Aircraft builders need a hand-operated, quarter-turn shut-off cock for large fuel lines, so that a tank or pump can be isolated in flight or for servicing. When open it must leave the line straight and unobstructed. When shut it must hold pressure from either side, and it must stay wherever the lever is left. Fuel shut inside must not build up pressure as it warms, and no metal part in the fuel may gather static charge.

The line's union nuts fit G 1 1/2 male threads, and their plain nipples seat in a 60 degree cone, 42.7 mm across at the face. The bracket holds the cock by four long 2 BA bolts (4.7 mm), parallel to the pipe on a 61 mm square centred on it. The aircraft's lever is 150 mm long. Its hub has a 3/8-36 serration (SAE J500), a 2 mm key and a 5 mm pinch bolt across it.

| Need | Target or limit |
|---|---|
| Yearly volume | 1,500 |
| Making cost | aim for 140 dollars or less |
| Straight clear bore, open | 34 mm or more |
| Length along the pipe | 135 mm or less |
| Width | 90 mm or less |
| Height, lever end included | 140 mm or less |
| Mass, dry | 1.1 kg or less |
| Working pressure, from either side | 8.6 bar |
| Proof pressure | 1.5 times working, no yielding |
| Torque to turn at working pressure | 8 N m or less |
| Lever forced against either end of travel | 30 N m, no damage |
| Travel | 90 ± 3 degrees |
| Fuel and air temperature | -35 to +60 °C |
| Resistance, any metal in the fuel to the pipe ends | 10 ohm or less |

**Design reasoning**

### Loads to design for

The 8.6 bar of the fuel makes 12.9 bar in proof. On a 150 mm lever, the forced 30 N m is also a side pull of 200 N on the spindle.

### Why a ball

A butterfly flap is light, but its shaft stays in the stream. Even in a 42.7 mm passage, a 9.5 mm shaft leaves two gaps of 16.6 mm, against the 34 mm asked.

A taper plug leaves a clear bore. To shut a 34 mm port it must be at least 34 × √2 = 48 mm across. At that radius, 8 N m allows 333 N of friction, or 2.2 kN of contact force at a friction of 0.15. Spread over some 4,200 mm² of wall, that is about 0.5 MPa, less than the fuel's 0.86 MPa, so the plug leaks or turns too hard.

A ball touches only two narrow rings of soft seat. I make the bore 35 mm, which leaves 4.7 mm of wall under the 44.4 mm relief behind the pipe thread and a nipple cone 6.7 mm deep. A 38 mm bore would fit too, but its wider seats would make the ball too stiff to turn. At 35 × √2 = 49.5 mm a ball would have no sealing band left when shut. At 60 mm there is room for one 2 mm wide, and a 55 mm ball would turn only 4% more easily.

### Getting the ball in

Even a ball for a 34 mm bore is over 48 mm across and cannot pass a 42.7 mm mouth, so the body must open. A two-piece body saves four screws, but one seat and its rings then go in blind, 67 mm down. I use a body open at both sides and two identical end fittings, with both seat recesses cut in the same short set-up.

The 10 mm spigots lie inside the body and hold most of each seat's length, so the cock is 122 mm overall against the 135 mm allowed.

### Sharing the corners with the bracket bolts

Separate 6 mm joint screws at the middles of the flange sides would widen the flange to about 88 mm, almost the whole limit, and the bracket bolts would still need their holes. I put the joint screws on the bracket's own 61 mm square and bore them 5 mm, so that the bolts pass through them. The flange is then 78 mm square.

At 12.9 bar proof, the 64 mm spigot bore gives 1.29 × 3,217 = 4.15 kN, or 1.04 kN a screw. With 0.05 kN from the seats, the 16.4 mm² under an M8 x 1 thread sees 66 MPa. Stainless 304 yields at about 205 MPa. Tightening adds its own tension and twist, so its torque must be worked out before release.

### Seats that shut both ways

The ball floats. When shut, its drive slot lies along the pipe, so pressure can push it onto the downstream seat. Bearings above and below the ball would take that load, but would add pieces and a second sealed opening.

A 3 mm vent in one side of the ball joins the chamber to the line, open or shut, so no fuel is trapped. With the vent toward the inlet, the downstream seat seals under 0.86 × π/4 × 39.2² = 1.04 kN. With flow reversed, the upstream seat seals. Pressure acts behind it out to its 44.5 mm rim, and the other seat carries 0.86 × π/4 × 44.5² = 1.34 kN.

Each PTFE seat therefore has a radial O-ring in its rim, which keeps its squeeze as the seat slides. A second O-ring behind the seat, squeezed 0.5 mm, is only a spring. I estimate its push at 200 N, or 1.0 MPa on the band's 197 mm², seen along the pipe. From 20 to 60 °C the seat grows about 0.2 mm more than its recess, and it has 0.35 mm of room. The drag of both sprung seats also keeps the lever where it is left.

The seats set the torque as well. With flow reversed, the ball is pressed by 0.30 kN from the upstream seat, 1.34 kN on the other and 0.4 kN from both springs. The bands slope, so these 2.04 kN along the pipe become 2.69 kN square to the ball, at a mean arm of 26.5 mm. At a friction of 0.1 that makes 0.1 × 2.69 × 26.5 = 7.1 N m. A 38 mm bore with 52 mm seat rims and springs of 400 N would take up to 12 N m, against the 8 allowed.

### Spindle, stop and cap

A spindle fitted from inside the chamber would stay in with the cap off. But its 29 mm stop disc could not pass the 14 mm sealing bore, so the stop would be a separate joint carrying 30 N m. I fit the spindle from above, with a half-disc in one piece with it.

One quarter of the neck's rim is left standing. The half-disc meets one face of it when open and the other when shut. The force is 30 / 0.01213 = 2.47 kN on 4 × 4.75 mm, or 130 MPa. A356 needs its T6 temper for this: it then yields at about 185 MPa, against some 100 MPa as cast.

If the cap alone retained the spindle, 0.86 × π/4 × 14² = 132 N would throw it out when someone undid the cap at 8.6 bar. An M3 set screw through the middle of the standing quarter therefore reaches 1.4 mm over the spindle's shoulder, on the side where the disc is cut away. With the cap off, the spindle rises 0.65 mm and stops, with both O-rings still in their bore. The set screw itself comes out only when the line is drained.

All the lever's torque passes the 7.8 mm waist that clears its pinch bolt: 16 × 30,000 / (π × 7.8³) = 322 MPa in shear. That calls for hardened 420 stainless.

The height limit leaves room for a 12 mm phosphor bronze bush above the two spindle O-rings, so the spindle does not bear on the aluminium sealing bore. A forced lever also presses the stop's 2.47 kN sideways into this bush, which gives about 140 MPa at its upper edge. Cast phosphor bronze may yield at that, so the bush must be cut from hard-drawn bar. Above the disc are a PTFE thrust washer and a screwed cap. A soft aluminium washer under the cap is staked into notches in cap and neck, wherever the cap comes to rest.

### A path for static charge

PTFE seats insulate the ball. A small spring in the spindle's tongue presses on the floor of the ball's slot, which is masked from anodising. From there the path runs through spindle, wave washer and bush to the body, and across the flange faces to the pipe ends. The castings are chromated, since anodising would insulate them.

### Making 1,500 a year

Mass rules out bronze: barrel, flanges and pipe stubs alone hold about 144 cm³, or 1.3 kg. Cost rules out solid aluminium: more than three quarters of a 78 × 99 × 62 mm block would become chips.

Body and end fittings are gravity die cast in A356, the body round a sand core. Pressure die casting might make the end fitting cheaper, but its trapped gas blisters in heat treatment and can leak. Gravity casting asks for draft, blended corners and stock on every fitted face. The barrel wall is 5 mm.

Ball, seats, bush, spindle, cap and washers are turned. The screws are headed and thread rolled while solid, then drilled. The earthing spring is coiled from stainless wire. Nine nitrile O-rings, the wave washer and the M3 set screw are bought.

### Building it up

The bush is pressed into the neck. One end fitting, with its seat and rings, is screwed to the body with locking compound. The ball goes in from the open side, slot up and vent toward the inlet when shut. The spindle follows from above with its rings, wave washer and earthing spring held by grease, and its tongue holds the ball. The set screw goes in over its shoulder, with locking compound. Then come the second end fitting, thrust washer, wiper ring, lock washer and cap. Staking is last.

### Against the brief

- **Bore:** met. It is 35 mm, and over 34 mm with the ball lagging in its drive.
- **Size:** met, at 122 mm long, 78 mm wide and 125 mm high, against 135, 90 and 140 mm.
- **Mass:** met, at about 970 g of the 1.1 kg allowed.
- **Pressure from either side:** to be tested. The seat bands bear 6 to 8 MPa at 8.6 bar, so the PTFE will creep, and the rubber springs must follow. At low pressure little more than the springs' 1 MPa seals, so that needs a test of its own.
- **Proof:** to be tested. The screws are calculated at 66 MPa and the barrel at 1.29 × 32 / 5 = 8 MPa. With the cock shut, a seat band would bear up to (1.5 × 1,340 + 200) / 197 = 11 MPa, about where PTFE yields. The cones beside it take a share, which must be worked out; if that is too small, the band must be wider.
- **Torque:** to be tested. At a friction of 0.1 and 8.6 bar, I estimate 5 N m from the seats with the vent toward the inlet and 7.1 N m the other way. The spindle's rings and thrust washer add about 0.3 N m. With flow reversed it passes 8 N m once friction exceeds about 0.108; if the test finds that, the 44.5 mm seat rims must shrink. With no pressure in the line, the seats hold the lever with about 1.4 N m, and that hold must be tested too.
- **Forced lever:** to be tested. I calculate 130 MPa on the stop, 322 MPa in the waist and about 140 MPa at the upper edge of the bush.
- **Travel:** met. The lever turns 90 degrees, and the ball may lag 0.7 degrees at each end, within the 3 allowed.
- **Temperature:** to be tested, above all the rubber at -35 °C. Common fuel-proof nitriles stiffen at about -30 °C, so a low-temperature grade must be chosen first.
- **Resistance:** to be tested on every cock.
- **Cost:** not costed, so the 140 dollars isn't shown. Foundry, machining and bought-part prices at 1,500 a year must be added up. Cast bodies, one end fitting used twice and screws that double as bolt sleeves serve it.

The sealing band is only 2.1 mm wide, and that width isn't settled until its share of the proof load is known. I accept two other weak spots. The ring behind the upstream seat can lose its squeeze under pressure, though no seal then depends on it. The short cone suits plain nipples only, not those with an O-ring.

design.py (build123d, millimetres) builds the pieces and their assembly, and ends with product, the parts list, where each made piece names the folder of its shop programs. Its other words: bodies: what moves as one, the first standing still; joins: how the copies of a body hold; joints: a tree, each at 0 in the pose drawn; holds_by: the pair that keeps a setting, or hand, or load; flexible: thin and springy; stops: copies that meet at the end of a range; order: each copy with the way it comes from, and how far; show: about six seconds of the product at work; set: formed after fitting; part_of: the larger machine; yearly: how many are made in a year; spec: the ratings, loads, sizes and flows of such a product; lead: screwed in along its way.

FILE: design.py
"""Spherical plug cock for aircraft fuel lines: three-piece body, floating ball, G 1 1/2 male ends."""
import math

from build123d import *


# Passage and rating
BORE = 35
TRAVEL = 90
WORKING_BAR, HAND_TORQUE = 8.6, 30  # bar, and N m of a hand that forces the lever against a stop
PLAY = 0.06  # of a running or locating fit, taken off the shaft
EDGE, END_CHAMFER = 0.4, 0.7

# Square flanges of body and end fittings
FLANGE, CORNER = 78, 8.5
SCREW_SQUARE = 61
SLOT_ANGLES = (140, 145, 115, 65)  # where the screws' slots come to rest
STOCK, DRAFT = 1.5, 2  # of the castings

# Body: the origin is the ball's centre, the pipe lies along X
HALF_LENGTH, BODY_FLANGE_T = 31, 6.5
BARREL_D, BLEND = 74, 3
PAD_Y, PAD_W, PAD_SLOPE = 37.5, 30, 65  # a flat pad on each side
NECK_D = 34
COLLAR_D, COLLAR_Z, COLLAR_TOP, COLLAR_CONE = 37, 42, 45, 0.6
CHAMBER_D, LEAD_IN = 64, 1.5
CAP_THREAD, CAP_PITCH, RELIEF_W = 32, 1.5, 3  # M32 x 1.5
THREAD_PLAY = 0.1  # of the 6g neck in the anodised 6H cap
PILOT_H = 0.8  # centres the lock washer and stays clear of the cap
NECK_TOP, STOP_H = 60, 5  # one quarter of the neck's rim is left standing as the stop
RETAINER_D, RETAINER_PITCH, RETAINER_L, RETAINER_KEY = 3, 0.5, 6, 1.5  # M3 set screw through the stop
RETAINER_Z, RETAINER_TIP = 57.25, 7.6  # its tip reaches over the spindle's shoulder and holds it when the cap is off
GLAND_D, GLAND_LEAD_IN, POCKET_D = 14, 1, 19.5  # sealing bore, and the room for the spindle's shoulder
NOTCH_R, NOTCH_DEPTH = 1.5, 0.7  # locking notches of collar and cap
COLLAR_NOTCH_ANGLE = 45

# The bush takes all side loads off the sealing bore
BUSH_D, BUSH_L, BUSH_Z, BUSH_GRIP = 18, 12, 41.5, 0.04

# End fitting: the origin is on its joint face, the pipe lies along Z
END_L, END_FLANGE_T = 30, 4.5
BOSS_D, BOSS_TOP, BOSS_EDGE = 72, 10, 1
LUG_W, LUG_TOP, LUG_BLEND, CLEAR_D = 14, 7, 1.5, 8.4
PIPE_D, PIPE_PITCH, PIPE_L = 47.8, 25.4 / 11, 15  # G 1 1/2 A, ISO 228
PIPE_RELIEF_D, PIPE_CHAMFER, ROOT_R = 44.4, 1.5, 2
MOUTH_D, MOUTH_ANGLE = 42.7, 30  # 60 degree cone of BS 5200, shortened by the full bore: for plain nipples, not those with an O-ring
SPIGOT_L = 10

# Hollow screws take the whole thickness of the body's flanges as thread, and their tips stand out behind
SCREW_D, SCREW_PITCH, SCREW_L, SCREW_THREAD_L = 8, 1, 18, 14  # M8 x 1
HEAD_D, HEAD_H, SCREW_BORE = 11.5, 2.5, 5  # the bore passes a 2 BA mounting bolt
SLOT_W, SLOT_DEPTH = 1.6, 1.2

# Ball and seats, measured from the ball's centre
BALL_D, BALL_L, PORT_R = 60, 47.5, 1
DRIVE_W, DRIVE_FLOOR = 6, 24
VENT_D, VENT_MOUTH_D = 3, 4  # joins the chamber to the line, open or shut, so that no fuel is trapped
SEAT_D, SEAT_FRONT, SEAT_BACK, SEAT_FLOAT = 44.5, 21.3, 36, 0.2
SEAT_BAND = (40.8, 37.6)  # diameters of the narrow sealing band, which the O-ring presses with 1 MPa
SEAT_FLARE, SEAT_RELIEF = 1, 2  # shallow cones beside the band take a share of the load at high pressure
SEAT_PLAY = 0.35  # room for the seat to grow when hot

# O-rings, bore x cord, and their grooves
BODY_RING, SEAT_RING, SPINDLE_RING, WIPER_RING = (60, 2), (38, 2.5), (10.5, 2), (8.5, 1.5)
GROOVE_W, GROOVE_DEPTH = 2.6, 1.65
WIPER_W, WIPER_DEPTH = 2, 1.2  # the wiper keeps water out of the cap
SEAT_RING_ROOM = 2  # the ring behind a seat is only the spring that presses it on the ball
SEAT_STEP_D = 38.3  # the ring grips this step
RIM_RING, RIM_RING_Z = (40, 2.5), 28  # seals a seat in its recess, so that either seat shuts either way of flow
RIM_GROOVE_W, RIM_GROOVE_DEPTH = 3.4, 2  # a radial gland, which keeps its squeeze as the seat slides
BLEED_D = 1.5  # joins the room between a seat's two rings to the passage, so that no pressure is trapped
BODY_RING_Z, SPINDLE_RING_Z, WIPER_Z = -5, (34.5, 38.5), 63.5

# Spindle, measured from the ball's centre
SPINDLE_TOP = 86
TEETH, SERRATION_D, SERRATION_ROOT_D = 36, 9.5, 8.75  # 3/8-36 serration with 90 degree gaps, SAE J500
KEY_W, KEY_DEPTH = 2, 1  # keyway that sets the lever
WAIST_D, WAIST_Z, WAIST_R = 7.8, 73.5, 2.5  # groove for the lever's pinch bolt
CAP_BORE, LAND_TOP = 11, 66
LAND_PLAY = 0.3  # keeps the spindle off the aluminium of neck and cap
TONGUE_Z, TONGUE_TOP, TONGUE_PLAY, TONGUE_R = 25, 31, 0.15, 1
SHOULDER_T, SHOULDER_R, END_PLAY = 1.5, 0.5, 0.4  # pushed down, the shoulder lands on wave washer and bush
DISC_D, DISC_T, HUB_D, HUB_BLEND = 29, 4, 14, 3.2  # half a disc, which fits beside the stop in one way only

# Static charge leaves the ball through earthing spring, spindle, wave washer and bush to the body
SPRING_D, SPRING_WIRE, SPRING_COILS, SPRING_FREE, SPRING_L = 2.5, 0.4, 9, 10, 8
SPRING_HOLE_D = 2.7
WAVE_BORE, WAVE_T, WAVE_FREE, WAVES = 15, 0.2, 1, 3

# Washers
THRUST_D, THRUST_BORE, THRUST_T = 16, 11.7, 1
LOCK_T = 1.5
LOCK_BORE, LOCK_LIP, LOCK_SPLIT = 32.5, 0.5, 1.4  # a groove splits the edge into two lips

# Cap, measured from its rim
CAP_D, CAP_H, KNURL_FROM, KNURL_TO = 41, 16.5, 4, 11
KNURL_GROOVES, KNURL_DEPTH, KNURL_SLANT = 80, 0.3, 30
CAP_BOSS_D, CAP_BOSS_H = 14.5, 2.5
CAP_NOTCH_ANGLE = -45

AXIS_Z = FLANGE / 2
LEAN = math.tan(math.radians(DRAFT))
BOSS_TOP_R = BOSS_D / 2 - (BOSS_TOP - END_FLANGE_T) * LEAN
CAP_Z = COLLAR_TOP + LOCK_T
RELIEF_Z = COLLAR_TOP + PILOT_H
BUSH_TOP = BUSH_Z + BUSH_L
SHOULDER_Z = BUSH_TOP + WAVE_T + END_PLAY
DISC_Z = SHOULDER_Z + SHOULDER_T
DISC_TOP = DISC_Z + DISC_T
STOP_Z = NECK_TOP - STOP_H
RETAINER_WAY = Pos(0, 0, RETAINER_Z) * Rot(0, 0, 225) * Rot(0, 90, 0)  # from the spindle's axis out through the middle of the stop
SPRING_TOP = DRIVE_FLOOR + SPRING_L
CEILING = DISC_TOP + THRUST_T - CAP_Z
CAP_THREAD_L = CEILING - 2 * CAP_PITCH  # inside of the cap
RECESS_Z = SEAT_BACK + SEAT_FLOAT - HALF_LENGTH
SEAT_STEP_Z = SEAT_BACK + SEAT_FLOAT - SEAT_RING_ROOM
BLEED_Z = (RIM_RING_Z + RIM_GROOVE_W / 2 + SEAT_STEP_Z) / 2
THREAD_DEPTH = 0.613 * CAP_PITCH
NECK_RELIEF_D, CAP_RELIEF_D = CAP_THREAD - 1.5 * CAP_PITCH, CAP_THREAD + EDGE
MOUTH_DEPTH = (MOUTH_D - BORE) / 2 / math.tan(math.radians(MOUTH_ANGLE))
LEAD_IN_SLOPE = math.tan(math.radians(30))
LEAD_IN_R = LEAD_IN * LEAD_IN_SLOPE
GLAND_MOUTH_R = GLAND_D / 2 + GLAND_LEAD_IN * LEAD_IN_SLOPE
CAP_MOUTH_R = CAP_BORE / 2 + END_CHAMFER * LEAD_IN_SLOPE
JOURNAL_R, LOWER_LAND_R, UPPER_LAND_R = (GLAND_D - PLAY) / 2, (GLAND_D - LAND_PLAY) / 2, (CAP_BORE - LAND_PLAY) / 2
SCREWS = [(i * SCREW_SQUARE / 2, j * SCREW_SQUARE / 2) for i, j in ((1, 1), (-1, 1), (-1, -1), (1, -1))]
SCREW_R = SCREW_SQUARE / math.sqrt(2)
UP = (Align.CENTER, Align.CENTER, Align.MIN)

# Turned outlines as (radius, height), each from its free end
NECK_OUTSIDE = [(NECK_RELIEF_D / 2, NECK_TOP), (NECK_RELIEF_D / 2, STOP_Z), (CAP_THREAD / 2, STOP_Z - THREAD_DEPTH), (CAP_THREAD / 2, COLLAR_TOP),
                (COLLAR_D / 2, COLLAR_TOP), (COLLAR_D / 2, COLLAR_Z - STOCK)]
NECK_INSIDE = [(POCKET_D / 2, NECK_TOP), (POCKET_D / 2, BUSH_TOP), (BUSH_D / 2, BUSH_TOP - EDGE), (BUSH_D / 2, BUSH_Z),
               (GLAND_MOUTH_R, BUSH_Z), (GLAND_D / 2, BUSH_Z - GLAND_LEAD_IN), (GLAND_D / 2, BALL_D / 2)]
BUSH_OUTSIDE = [(BUSH_D / 2 - EDGE, 0), ((BUSH_D + BUSH_GRIP) / 2, GLAND_LEAD_IN), ((BUSH_D + BUSH_GRIP) / 2, BUSH_L)]
BUSH_INSIDE = [(GLAND_MOUTH_R, BUSH_L), (GLAND_D / 2, BUSH_L - GLAND_LEAD_IN), (GLAND_D / 2, 0)]
STUB = [(PIPE_D / 2 - PIPE_CHAMFER, END_L), (PIPE_D / 2, END_L - PIPE_CHAMFER), (PIPE_D / 2, END_L - PIPE_L),
        (PIPE_RELIEF_D / 2, END_L - PIPE_L - (PIPE_D - PIPE_RELIEF_D) / 2), (PIPE_RELIEF_D / 2, BOSS_TOP)]
MOUTH = [(MOUTH_D / 2, END_L), (BORE / 2, END_L - MOUTH_DEPTH)]
SPIGOT = [((CHAMBER_D - PLAY) / 2 - LEAD_IN_R, -SPIGOT_L), ((CHAMBER_D - PLAY) / 2, LEAD_IN - SPIGOT_L), ((CHAMBER_D - PLAY) / 2, 0)]
RECESS = [(SEAT_D / 2 + GLAND_LEAD_IN * LEAD_IN_SLOPE, -SPIGOT_L), (SEAT_D / 2, GLAND_LEAD_IN - SPIGOT_L), (SEAT_D / 2, RECESS_Z), (BORE / 2, RECESS_Z)]
SPINDLE_HEAD = [(SERRATION_D / 2 - END_CHAMFER, SPINDLE_TOP), (SERRATION_D / 2, SPINDLE_TOP - END_CHAMFER), (SERRATION_D / 2, LAND_TOP),
                (UPPER_LAND_R, LAND_TOP), (UPPER_LAND_R, DISC_TOP), (DISC_D / 2, DISC_TOP)]
SPINDLE_FOOT = [(LOWER_LAND_R - LEAD_IN_R, TONGUE_Z), (LOWER_LAND_R, TONGUE_Z + LEAD_IN), (LOWER_LAND_R, BUSH_Z), (JOURNAL_R, BUSH_Z + EDGE),
                (JOURNAL_R, SHOULDER_Z), (BUSH_D / 2, SHOULDER_Z), (BUSH_D / 2, DISC_Z), (DISC_D / 2, DISC_Z)]
CAP_TOP = [(CAP_BOSS_D / 2 - EDGE, CAP_H + CAP_BOSS_H), (CAP_BOSS_D / 2, CAP_H + CAP_BOSS_H - EDGE), (CAP_BOSS_D / 2, CAP_H),
           (COLLAR_D / 2, CAP_H), (CAP_D / 2, KNURL_TO)]
CAP_SKIRT = [(COLLAR_D / 2, 0), (CAP_D / 2, KNURL_FROM)]
SEAT_OUTSIDE = [(SEAT_STEP_D / 2, SEAT_BACK), (SEAT_STEP_D / 2, SEAT_STEP_Z), ((SEAT_D - SEAT_PLAY) / 2, SEAT_STEP_Z),
                ((SEAT_D - SEAT_PLAY) / 2, SEAT_FRONT)]
BAND = [(d / 2, math.sqrt(BALL_D**2 - d**2) / 2) for d in SEAT_BAND]
SEAT_INSIDE = [(BAND[0][0] + SEAT_FLARE, SEAT_FRONT), *BAND, (BORE / 2, BAND[1][1] + SEAT_RELIEF), (BORE / 2, SEAT_BACK)]
SCREW_OUTSIDE = [(HEAD_D / 2 - EDGE, HEAD_H), (HEAD_D / 2, HEAD_H - EDGE), (HEAD_D / 2, 0), (SCREW_D / 2, 0),
                 (SCREW_D / 2, END_CHAMFER - SCREW_L), (SCREW_D / 2 - END_CHAMFER, -SCREW_L)]


def flange_outline(stock=0):
    with BuildSketch() as outline:
        Rectangle(FLANGE + 2 * stock, FLANGE + 2 * stock)
        chamfer(outline.vertices(), CORNER + stock / 2)
    return outline.sketch


def body_form():
    """Barrel, side pads, neck and the drafted backs of both flanges as cast; the die parts on the XZ plane."""
    neck_r, collar_r, thread_r = NECK_D / 2, COLLAR_D / 2 + STOCK, CAP_THREAD / 2 + STOCK
    back, lean = HALF_LENGTH - BODY_FLANGE_T, 2 * LEAN
    with BuildPart() as casting:
        with BuildSketch(Plane.YZ) as barrel:
            Circle(BARREL_D / 2)
            with PolarLocations(PAD_Y, 2):
                Trapezoid(PAD_W + PAD_Y / 2 / math.tan(math.radians(PAD_SLOPE)), PAD_Y / 4, PAD_SLOPE, rotation=-90, align=(Align.CENTER, Align.MAX))
            fillet([v for v in barrel.vertices() if abs(v.Y) > PAD_W / 2 + 0.1], BLEND + 0.5)
        extrude(amount=HALF_LENGTH, both=True)
        with BuildSketch(Plane.XZ) as neck:
            Polygon((0, 0), (neck_r, 0), (neck_r, COLLAR_Z - COLLAR_CONE), (collar_r, COLLAR_Z + COLLAR_CONE), (collar_r, COLLAR_TOP + STOCK),
                    (thread_r, COLLAR_TOP + 2 * STOCK), (thread_r, NECK_TOP + STOCK), (0, NECK_TOP + 2 * STOCK), align=None)
            fillet(neck.vertices().sort_by(Axis.Y)[2:6:3], STOCK)
        revolve(axis=Axis.Z)
        fillet([e for e in casting.edges(Select.NEW) if e.geom_type == GeomType.BSPLINE], BLEND)
        with BuildSketch(Plane.XZ):
            Polygon((back - SCREW_R * lean, 0), (FLANGE, 0), (FLANGE, FLANGE), (back + (FLANGE - SCREW_R) * lean, FLANGE), align=None)
            mirror(about=Plane.YZ)
        revolve(axis=Axis.X)
        fillet(casting.edges(Select.NEW), BLEND)
    return casting.part


def make_body():
    with BuildPart() as body:
        add(body_form())
        # Faces and rims of the flanges, then the ball's chamber and the tapped holes
        for side in (1, -1):
            face = Plane((side * HALF_LENGTH, 0, 0), (0, 1, 0), (side, 0, 0))
            split(bisect_by=face, keep=Keep.BOTTOM)
            with BuildSketch(face):
                Rectangle(2 * FLANGE, 2 * FLANGE)
                add(flange_outline(), mode=Mode.SUBTRACT)
            extrude(amount=-BODY_FLANGE_T - BLEND, mode=Mode.SUBTRACT)
        with BuildSketch(Plane.YZ):
            Circle(CHAMBER_D / 2)
            with Locations(*SCREWS):
                Circle(SCREW_D / 2)
        extrude(amount=HALF_LENGTH, both=True, mode=Mode.SUBTRACT)
        with Locations(Plane.YZ.offset(HALF_LENGTH - LEAD_IN), Plane.ZY.offset(HALF_LENGTH - LEAD_IN)):
            Cone(CHAMBER_D / 2, CHAMBER_D / 2 + LEAD_IN_R, LEAD_IN, align=UP, mode=Mode.SUBTRACT)
        # Neck: thread and collar outside, bush seat and sealing bore inside
        with BuildSketch(Plane.XZ):
            Polygon((0, BALL_D / 2), *NECK_INSIDE[::-1], *NECK_OUTSIDE, (CAP_D / 2, COLLAR_Z - STOCK), (CAP_D / 2, SPINDLE_TOP), (0, SPINDLE_TOP), align=None)
            with Locations((NECK_RELIEF_D / 2, RELIEF_Z)):
                Rectangle(CAP_PITCH, RELIEF_W, align=Align.MIN)
        revolve(axis=Axis.Z, mode=Mode.SUBTRACT)
        # The stop with the tapped hole of its set screw, and the locking notches
        with BuildSketch(Plane.XY.offset(STOP_Z)):
            Circle(CAP_D / 2)
            Rectangle(CAP_D, CAP_D, align=Align.MAX, mode=Mode.SUBTRACT)
        extrude(amount=STOP_H, mode=Mode.SUBTRACT)
        with Locations(RETAINER_WAY):
            Cylinder(RETAINER_D / 2, CAP_THREAD / 2, align=UP, mode=Mode.SUBTRACT)
        with Locations((0, 0, COLLAR_TOP + NOTCH_R - NOTCH_DEPTH)), PolarLocations(COLLAR_D / 2, 2, COLLAR_NOTCH_ANGLE):
            Sphere(NOTCH_R, mode=Mode.SUBTRACT)
    return body.part


def make_bush():
    with BuildPart() as bush:
        with BuildSketch(Plane.XZ):
            Polygon(*BUSH_OUTSIDE, *BUSH_INSIDE, align=None)
        revolve(axis=Axis.Z)
    return bush.part


def end_flange(stock=0):
    """Flange, four lugs and boss of an end fitting before the rim is milled; stock raises lugs and boss."""
    with BuildPart() as flange:
        with BuildSketch(Plane.XY.offset(-STOCK)):
            add(flange_outline(2 * STOCK))
        extrude(amount=END_FLANGE_T + STOCK, taper=DRAFT)
        with BuildSketch(Plane.XY.offset(END_FLANGE_T)):
            for angle in (45, -45):
                SlotCenterToCenter(2 * SCREW_R, LUG_W, rotation=angle)
        extrude(amount=LUG_TOP + stock - END_FLANGE_T, taper=3 * DRAFT)
        with Locations((0, 0, END_FLANGE_T)):
            Cone(BOSS_D / 2, BOSS_TOP_R - stock * LEAN, BOSS_TOP + stock - END_FLANGE_T, align=UP)
        feet = flange.faces().filter_by(Plane.XY).group_by(Axis.Z)[1]
        fillet(feet[0].inner_wires().edges(), LUG_BLEND)
    return flange.part


def make_end_fitting():
    with BuildPart() as end:
        add(end_flange())
        with BuildSketch():
            add(flange_outline())
        extrude(amount=BOSS_TOP, mode=Mode.INTERSECT)
        chamfer(end.faces().sort_by(Axis.Z)[-1].edges(), BOSS_EDGE)
        # Spigot with its O-ring groove, threaded stub, seat recess and coned mouth
        with BuildSketch(Plane.XZ) as turned:
            Polygon((0, -SPIGOT_L), *SPIGOT, (BOSS_D / 2 - 2 * BOSS_EDGE, 0), (BOSS_D / 2 - 2 * BOSS_EDGE, BOSS_TOP), *STUB[::-1], (0, END_L), align=None)
            fillet(turned.vertices().sort_by_distance((*STUB[-1], 0))[0], ROOT_R)
            with Locations((CHAMBER_D / 2, BODY_RING_Z)):
                Rectangle(2 * GROOVE_DEPTH, GROOVE_W, mode=Mode.SUBTRACT)
        revolve(axis=Axis.Z)
        with BuildSketch(Plane.XZ):
            Polygon((0, -SPIGOT_L), *RECESS, *MOUTH[::-1], (0, END_L), align=None)
        revolve(axis=Axis.Z, mode=Mode.SUBTRACT)
        with Locations(*SCREWS):
            Hole(CLEAR_D / 2)
    return end.part


def make_hollow_screw():
    with BuildPart() as screw:
        with BuildSketch(Plane.XZ):
            Polygon((SCREW_BORE / 2, -SCREW_L), *SCREW_OUTSIDE[::-1], (SCREW_BORE / 2, HEAD_H), align=None)
        revolve(axis=Axis.Z)
        with Locations((0, 0, HEAD_H - SLOT_DEPTH)):
            Box(HEAD_D, SLOT_W, SLOT_DEPTH, align=UP, mode=Mode.SUBTRACT)
    return screw.part


def make_ball():
    """The port lies along X, the drive slot crosses it on top, and the vent goes through the side that faces the inlet when shut."""
    with BuildPart() as ball:
        with BuildSketch() as half:
            Circle(BALL_D / 2)
            with Locations((0, BORE / 2)):
                Rectangle(BALL_L, BALL_D, align=(Align.CENTER, Align.MIN), mode=Mode.INTERSECT)
            fillet(half.vertices().group_by(Axis.Y)[1], PORT_R)
        revolve(axis=Axis.X)
        with Locations((0, 0, DRIVE_FLOOR)):
            Box(DRIVE_W, BALL_D, BALL_D, align=UP, mode=Mode.SUBTRACT)
        with Locations(Plane.XZ.offset(BALL_D / 2)):
            CounterSinkHole(VENT_D / 2, VENT_MOUTH_D / 2, BALL_D / 2, 90)
    return ball.part


def make_seat():
    """The origin is the ball's centre. The step at the back takes the O-ring that loads the seat, the groove in the rim the one that seals it."""
    with BuildPart() as seat:
        with BuildSketch(Plane.XZ):
            Polygon(*SEAT_OUTSIDE[::-1], *SEAT_INSIDE[::-1], align=None)
            Circle(BALL_D / 2, mode=Mode.SUBTRACT)
            with Locations((SEAT_D / 2, RIM_RING_Z)):
                Rectangle(2 * RIM_GROOVE_DEPTH, RIM_GROOVE_W, mode=Mode.SUBTRACT)
        revolve(axis=Axis.Z)
        with Locations(Plane((0, SEAT_D / 2, BLEED_Z), z_dir=(0, 1, 0))):
            Hole(BLEED_D / 2, SEAT_D / 2)
    return seat.part

def make_spindle():
    tip, root = SERRATION_D / 2, SERRATION_ROOT_D / 2
    with BuildPart() as spindle:
        with BuildSketch(Plane.XZ) as turned:
            Polygon((0, TONGUE_Z), *SPINDLE_FOOT, *SPINDLE_HEAD[::-1], (0, SPINDLE_TOP), align=None)
            fillet([turned.vertices().sort_by_distance(at)[0] for at in ((JOURNAL_R, SHOULDER_Z, 0), (UPPER_LAND_R, DISC_TOP, 0))], SHOULDER_R)
            with Locations(*[(GLAND_D / 2, z) for z in SPINDLE_RING_Z]):
                Rectangle(2 * GROOVE_DEPTH, GROOVE_W, mode=Mode.SUBTRACT)
            with Locations((CAP_BORE / 2, WIPER_Z)):
                Rectangle(2 * WIPER_DEPTH, WIPER_W, mode=Mode.SUBTRACT)
            with Locations((WAIST_D / 2 + WAIST_R, WAIST_Z)):
                Circle(WAIST_R, mode=Mode.SUBTRACT)
        revolve(axis=Axis.Z)
        # Tongue for the ball, with a hole for the earthing spring
        with BuildSketch(Plane.XZ):
            with Locations((0, TONGUE_TOP)), GridLocations(DRIVE_W - TONGUE_PLAY + GLAND_D, 0, 2, 1):
                RectangleRounded(GLAND_D, GLAND_D, TONGUE_R, align=(Align.CENTER, Align.MAX))
        extrude(amount=GLAND_D, both=True, mode=Mode.SUBTRACT)
        with Locations((0, 0, TONGUE_Z)):
            Cylinder(SPRING_HOLE_D / 2, SPRING_TOP - TONGUE_Z, align=UP, mode=Mode.SUBTRACT)
        # Half of the disc is cut away; one flank meets the stop when open, the other when shut
        with BuildPart(mode=Mode.SUBTRACT) as cut:
            with BuildSketch(Plane.XY.offset(DISC_TOP)) as half:
                Rectangle(2 * DISC_D, DISC_D, align=(Align.CENTER, Align.MAX))
                Circle(HUB_D / 2, mode=Mode.SUBTRACT)
                fillet(half.vertices().sort_by_distance((0, 0, 0))[:2], HUB_BLEND)
            extrude(amount=-DISC_T - SHOULDER_R)
            fillet(cut.edges().group_by(Axis.Z)[0], SHOULDER_R)
        # Serrations, and the keyway that sets the lever
        with BuildSketch(Plane.XY.offset(SPINDLE_TOP)):
            with PolarLocations(0, TEETH, 180 / TEETH):
                Polygon((root, 0), (tip, root - tip), (tip, tip - root), align=None)
            with Locations((0, -tip)):
                Rectangle(KEY_W, 2 * KEY_DEPTH)
        extrude(amount=WAIST_Z - SPINDLE_TOP, mode=Mode.SUBTRACT)
    return spindle.part

def make_thrust_washer():
    with BuildPart() as washer:
        Cylinder(THRUST_D / 2, THRUST_T, align=UP)
        Hole(THRUST_BORE / 2)
    return washer.part


def make_retaining_screw():
    """The origin is the tip, the socket is at the other end."""
    with BuildPart() as screw:
        Cylinder(RETAINER_D / 2, RETAINER_L, align=UP)
        chamfer(screw.edges().group_by(Axis.Z)[0], EDGE)
        with BuildSketch(Plane.XY.offset(RETAINER_L)):
            RegularPolygon(RETAINER_KEY / 2, 6, major_radius=False)
        extrude(amount=-RETAINER_L / 3, mode=Mode.SUBTRACT)
    return screw.part


def make_earthing_spring():
    with BuildPart() as spring:
        Cylinder(SPRING_D / 2, SPRING_L, align=UP)
        Hole(SPRING_D / 2 - SPRING_WIRE)
    return spring.part


def make_wave_washer():
    """Drawn at its free height about z = 0, so that its crests enter bush and shoulder by what they are pressed."""
    rise = (WAVE_FREE - WAVE_T) / 2
    angles = [k * math.tau / (8 * WAVES) for k in range(8 * WAVES)]
    rims = [Edge.make_spline([Vector(d / 2 * math.cos(a), d / 2 * math.sin(a), rise * math.cos(WAVES * a) - WAVE_T / 2) for a in angles], periodic=True)
            for d in (WAVE_BORE, BUSH_D)]
    with BuildPart() as washer:
        extrude(Face.make_surface_from_curves(*rims), WAVE_T, dir=(0, 0, 1))
    return washer.part


def lock_washer_blank():
    with BuildPart() as blank:
        with BuildSketch(Plane.XZ):
            with Locations((LOCK_BORE / 2, 0)):
                Rectangle((COLLAR_D - LOCK_BORE) / 2, LOCK_T, align=Align.MIN)
            with Locations((COLLAR_D / 2, LOCK_T / 2)):
                Rectangle(2 * LOCK_SPLIT, LOCK_T - 2 * LOCK_LIP, mode=Mode.SUBTRACT)
        revolve(axis=Axis.Z)
    return blank.part


def make_lock_washer():
    """Once the cap is tight, a punch is driven into the groove from the side at each notch, wherever that has come to lie.
    It spreads the upper lip into the cap's notches and the lower lip into the collar's."""
    with BuildPart() as washer:
        add(lock_washer_blank())
        for angle, way in ((CAP_NOTCH_ANGLE, 1), (COLLAR_NOTCH_ANGLE, -1)):
            for skin, mode in ((LOCK_T / 2, Mode.ADD), (LOCK_T / 2 - LOCK_LIP, Mode.SUBTRACT)):
                with Locations((0, 0, LOCK_T / 2 + way * (skin + NOTCH_DEPTH - NOTCH_R))), PolarLocations(COLLAR_D / 2, 2, angle):
                    Sphere(NOTCH_R, arc_size1=30, rotation=(90 - 90 * way, 0, 0), align=None, mode=mode)
        Cylinder(COLLAR_D / 2, 4 * LOCK_T, rotation=(0, 0, 90), mode=Mode.INTERSECT)
    return washer.part


def make_cap():
    """The band between the two tapers is diamond knurled."""
    with BuildPart() as cap:
        with BuildSketch(Plane.XZ):
            Polygon((CAP_THREAD / 2, 0), *CAP_SKIRT, *CAP_TOP[::-1], (CAP_BORE / 2, CAP_H + CAP_BOSS_H), (CAP_BORE / 2, CEILING + END_CHAMFER),
                    (CAP_MOUTH_R, CEILING), (CAP_RELIEF_D / 2, CEILING), (CAP_RELIEF_D / 2, CAP_THREAD_L), (CAP_THREAD / 2, CAP_THREAD_L), align=None)
        revolve(axis=Axis.Z)
        with Locations((0, 0, NOTCH_DEPTH - NOTCH_R)), PolarLocations(COLLAR_D / 2, 2, CAP_NOTCH_ANGLE):
            Sphere(NOTCH_R, mode=Mode.SUBTRACT)
        for slant in (KNURL_SLANT, -KNURL_SLANT):
            with Locations((0, 0, (KNURL_FROM + KNURL_TO) / 2)), PolarLocations(CAP_D / 2 - KNURL_DEPTH, KNURL_GROOVES):
                Box(1, 1, CAP_H, rotation=(slant, 0, -45), align=(Align.MIN, Align.MIN, Align.CENTER), mode=Mode.SUBTRACT)
    return cap.part


def make_o_ring(bore, cord):
    with BuildPart() as ring:
        Torus((bore + cord) / 2, cord / 2)
    return ring.part


if __name__ == "__main__":
    centre = Location((0, 0, AXIS_Z))
    ways = [centre * Rot(0, 90, 0), centre * Rot(0, -90, 0)]
    joints = [way * Pos(0, 0, HALF_LENGTH) for way in ways]
    end, screw, seat = make_end_fitting(), make_hollow_screw(), make_seat()
    body_ring, seat_ring, spindle_ring = (make_o_ring(*size) for size in (BODY_RING, SEAT_RING, SPINDLE_RING))
    assembly = Compound(children=[
        centre * make_body(),  # Body-1
        centre * Pos(0, 0, BUSH_Z) * make_bush(),  # Bush-1
        *[joint * end for joint in joints],  # End fitting
        *[joint * Pos(x, y, LUG_TOP) * Rot(0, 0, a) * screw for joint in joints for (x, y), a in zip(SCREWS, SLOT_ANGLES)],  # Hollow screw
        *[joint * Pos(0, 0, BODY_RING_Z) * body_ring for joint in joints],  # Body O-ring
        *[way * Pos(0, 0, SEAT_STEP_Z + SEAT_RING_ROOM / 2) * seat_ring for way in ways],  # Seat O-ring
        *[way * Pos(0, 0, RIM_RING_Z) * make_o_ring(*RIM_RING) for way in ways],  # Rim O-ring
        *[way * seat for way in ways],  # Seat
        centre * make_ball(),  # Ball-1
        centre * make_spindle(),  # Spindle-1
        *[centre * Pos(0, 0, z) * spindle_ring for z in SPINDLE_RING_Z],  # Spindle O-ring
        centre * Pos(0, 0, WIPER_Z) * make_o_ring(*WIPER_RING),  # Wiper O-ring-1
        centre * Pos(0, 0, DRIVE_FLOOR) * make_earthing_spring(),  # Earthing spring-1
        centre * Pos(0, 0, (BUSH_TOP + SHOULDER_Z) / 2) * make_wave_washer(),  # Wave washer-1
        centre * RETAINER_WAY * Pos(0, 0, RETAINER_TIP) * make_retaining_screw(),  # Retaining screw-1
        centre * Pos(0, 0, DISC_TOP) * make_thrust_washer(),  # Thrust washer-1
        centre * Pos(0, 0, COLLAR_TOP) * make_lock_washer(),  # Lock washer-1
        centre * Pos(0, 0, CAP_Z) * make_cap(),  # Cap-1
    ])


def thread(male, d, pitch, start, end):
    return {"male": male, "d": d, "pitch": pitch, "from": start, "to": end}


def end_steps(n):
    """Seat and rings go into an end fitting that stands spigot up on the bench, and the body is lowered over it."""
    inward = [-1 if n == 1 else 1, 0, 0]
    return {"group": f"end {n}", "steps": [
        {"put": [f"End fitting-{n}"]},
        {"put": [f"Body O-ring-{n}"], "from": inward, "travel": 15},
        {"group": f"seat {n}", "steps": [{"put": [f"Seat-{n}"]}, {"put": [f"Seat O-ring-{n}"], "from": [-inward[0], 0, 0], "travel": 15},
                                         {"put": [f"Rim O-ring-{n}"], "from": inward, "travel": 15}]},
        {"put": [f"@seat {n}"], "from": inward, "travel": 20}]}


product = {
    "name": "Spherical plug cock, G 1 1/2",
    "yearly": 1500,
    "part_of": "aircraft fuel system",
    "pieces": {
        # The castings are A356-T6, solution treated and aged by the foundry before they are machined
        "Body": {"folder": "body", "material": "aluminium A356", "finish": "aluminium", "threads": [
            thread(True, CAP_THREAD, CAP_PITCH, [0, 0, RELIEF_Z + RELIEF_W], [0, 0, STOP_Z]),
            thread(False, RETAINER_D, RETAINER_PITCH, *[[-d / math.sqrt(8), -d / math.sqrt(8), RETAINER_Z] for d in (NECK_RELIEF_D, POCKET_D)]),
            *[thread(False, SCREW_D, SCREW_PITCH, [s * HALF_LENGTH, y, z], [s * (HALF_LENGTH - BODY_FLANGE_T), y, z]) for s in (1, -1) for y, z in SCREWS]]},
        "End fitting": {"folder": "end_fitting", "material": "aluminium A356", "finish": "aluminium", "threads": [
            thread(True, PIPE_D, PIPE_PITCH, [0, 0, END_L - PIPE_L], [0, 0, END_L])]},
        "Hollow screw": {"folder": "hollow_screw", "material": "stainless steel 304", "finish": "stainless steel", "threads": [
            thread(True, SCREW_D, SCREW_PITCH, [0, 0, SCREW_THREAD_L - SCREW_L], [0, 0, -SCREW_L])]},
        "Ball": {"folder": "ball", "material": "aluminium 6061-T6", "finish": "dark grey anodised aluminium"},
        "Seat": {"folder": "seat", "material": "PTFE", "finish": "white plastic"},
        "Spindle": {"folder": "spindle", "material": "stainless steel 420", "finish": "stainless steel"},
        "Bush": {"folder": "bush", "material": "phosphor bronze", "finish": "bronze"},
        "Earthing spring": {"folder": "earthing_spring", "material": "stainless steel 304", "finish": "stainless steel"},
        "Thrust washer": {"folder": "thrust_washer", "material": "PTFE", "finish": "white plastic"},
        "Lock washer": {"folder": "lock_washer", "material": "aluminium 5052-H32", "finish": "aluminium", "set": True},
        "Cap": {"folder": "cap", "material": "aluminium 6061-T6", "finish": "anodised aluminium", "threads": [
            thread(False, CAP_THREAD, CAP_PITCH, [0, 0, 0], [0, 0, CAP_THREAD_L])]},
        "Wave washer": {"bought": f"wave spring washer {WAVE_BORE} x {BUSH_D} x {WAVE_T}, free height {WAVE_FREE}",
                        "material": "stainless spring steel 301", "finish": "stainless steel", "flexible": True},
        "Retaining screw": {"bought": f"set screw ISO 4026 M{RETAINER_D} x {RETAINER_L}", "material": "stainless steel 304", "finish": "stainless steel",
                            "threads": [thread(True, RETAINER_D, RETAINER_PITCH, [0, 0, RETAINER_L], [0, 0, 0])]},
        # The O-rings are of a fuel-proof nitrile compound, and are drawn round and free, not squeezed
        **{name: {"bought": f"ORING {bore}x{cord}", "material": "rubber NBR"} for name, (bore, cord) in
           (("Body O-ring", BODY_RING), ("Seat O-ring", SEAT_RING), ("Rim O-ring", RIM_RING),
            ("Spindle O-ring", SPINDLE_RING), ("Wiper O-ring", WIPER_RING))},
    },
    # The ball floats on the tongue and the thrust washer lies loose on the disc; both are taken as turning with the spindle
    "bodies": {"frame": ["Body-1"], "plug": ["Spindle-1", "Ball-1", "Earthing spring-1", "Thrust washer-1",
                                             "Spindle O-ring-1", "Spindle O-ring-2", "Wiper O-ring-1"]},
    "joins": [["Bush-1", "Body-1", "press"],
              *[[f"Hollow screw-{n}", "Body-1", "glue"] for n in range(1, 9)],  # the threads hold, and a locking compound keeps them tight
              ["Retaining screw-1", "Body-1", "glue"],
              ["Lock washer-1", "Cap-1", "stake"], ["Lock washer-1", "Body-1", "stake"]],
    # Both seats, each pressed by its O-ring, and the rings of the spindle hold the plug where it is left
    "joints": [{"name": "plug", "type": "hinge", "on": "frame", "moves": "plug", "at": [0, 0, AXIS_Z], "axis": [0, 0, 1],
                "range": [-TRAVEL, 0], "holds_by": ["Seat-1", "Ball-1"]}],
    "stops": [{"joint": "plug", "at": at, "between": ["Spindle-1", "Body-1"]} for at in (0, -TRAVEL)],
    "order": [
        {"put": ["Body-1"]},
        {"put": ["Bush-1"], "from": [0, 0, 1], "travel": 25},
        end_steps(2),
        {"put": ["@end 2"], "from": [-1, 0, 0], "travel": 25},
        {"put": [f"Hollow screw-{n}" for n in (5, 6, 7, 8)], "from": [-1, 0, 0], "travel": 25},
        {"put": ["Ball-1"], "from": [1, 0, 0], "travel": 70},
        # Grease holds the wave washer and the spring on the spindle while it goes in
        {"group": "spindle", "steps": [
            {"put": ["Spindle-1"]},
            {"put": ["Wave washer-1"], "from": [0, 0, -1], "travel": 35},
            {"put": ["Spindle O-ring-2"], "from": [0, 0, -1], "travel": 30},
            {"put": ["Spindle O-ring-1"], "from": [0, 0, -1], "travel": 30},
            {"put": ["Earthing spring-1"], "from": [0, 0, -1], "travel": 15}]},
        {"put": ["@spindle"], "from": [0, 0, 1], "travel": 40},
        {"put": ["Retaining screw-1"], "from": [-math.sqrt(0.5), -math.sqrt(0.5), 0], "travel": 25},
        end_steps(1),
        {"put": ["@end 1"], "from": [1, 0, 0], "travel": 25},
        {"put": [f"Hollow screw-{n}" for n in (1, 2, 3, 4)], "from": [1, 0, 0], "travel": 25},
        {"put": ["Thrust washer-1"], "from": [0, 0, 1], "travel": 40},
        {"put": ["Wiper O-ring-1"], "from": [0, 0, 1], "travel": 30},
        # The lock washer goes on flat and is staked last, when the cap is tight
        {"put": ["Lock washer-1"], "from": [0, 0, 1], "travel": 50},
        {"put": ["Cap-1"], "from": [0, 0, 1], "travel": 50, "lead": CAP_PITCH, "at": [0, 0, AXIS_Z]},
    ],
    "show": [{"move": {"plug": -TRAVEL}, "seconds": 2}, {"move": {"plug": -TRAVEL / 2}, "seconds": 1.5}, {"move": {"plug": 0}, "seconds": 2}],
    "spec": {
        "size": [122, 78, 125],
        "grams": 970,
        "mates": [["End fitting-1", "G1 1/2"], ["End fitting-2", "G1 1/2"]],
        "loads": [{"in": "Body-1", "bar": WORKING_BAR}, {"joint": "plug", "newton_metres": HAND_TORQUE}],
        "flows": [{"of": "fuel", "bar": WORKING_BAR, "in": [5 - HALF_LENGTH - END_L, 0, AXIS_Z], "out": [HALF_LENGTH + END_L - 5, 0, AXIS_Z],
                   "open": {"plug": 0}, "shut": {"plug": -TRAVEL}, "bore": 34}],
    },
}
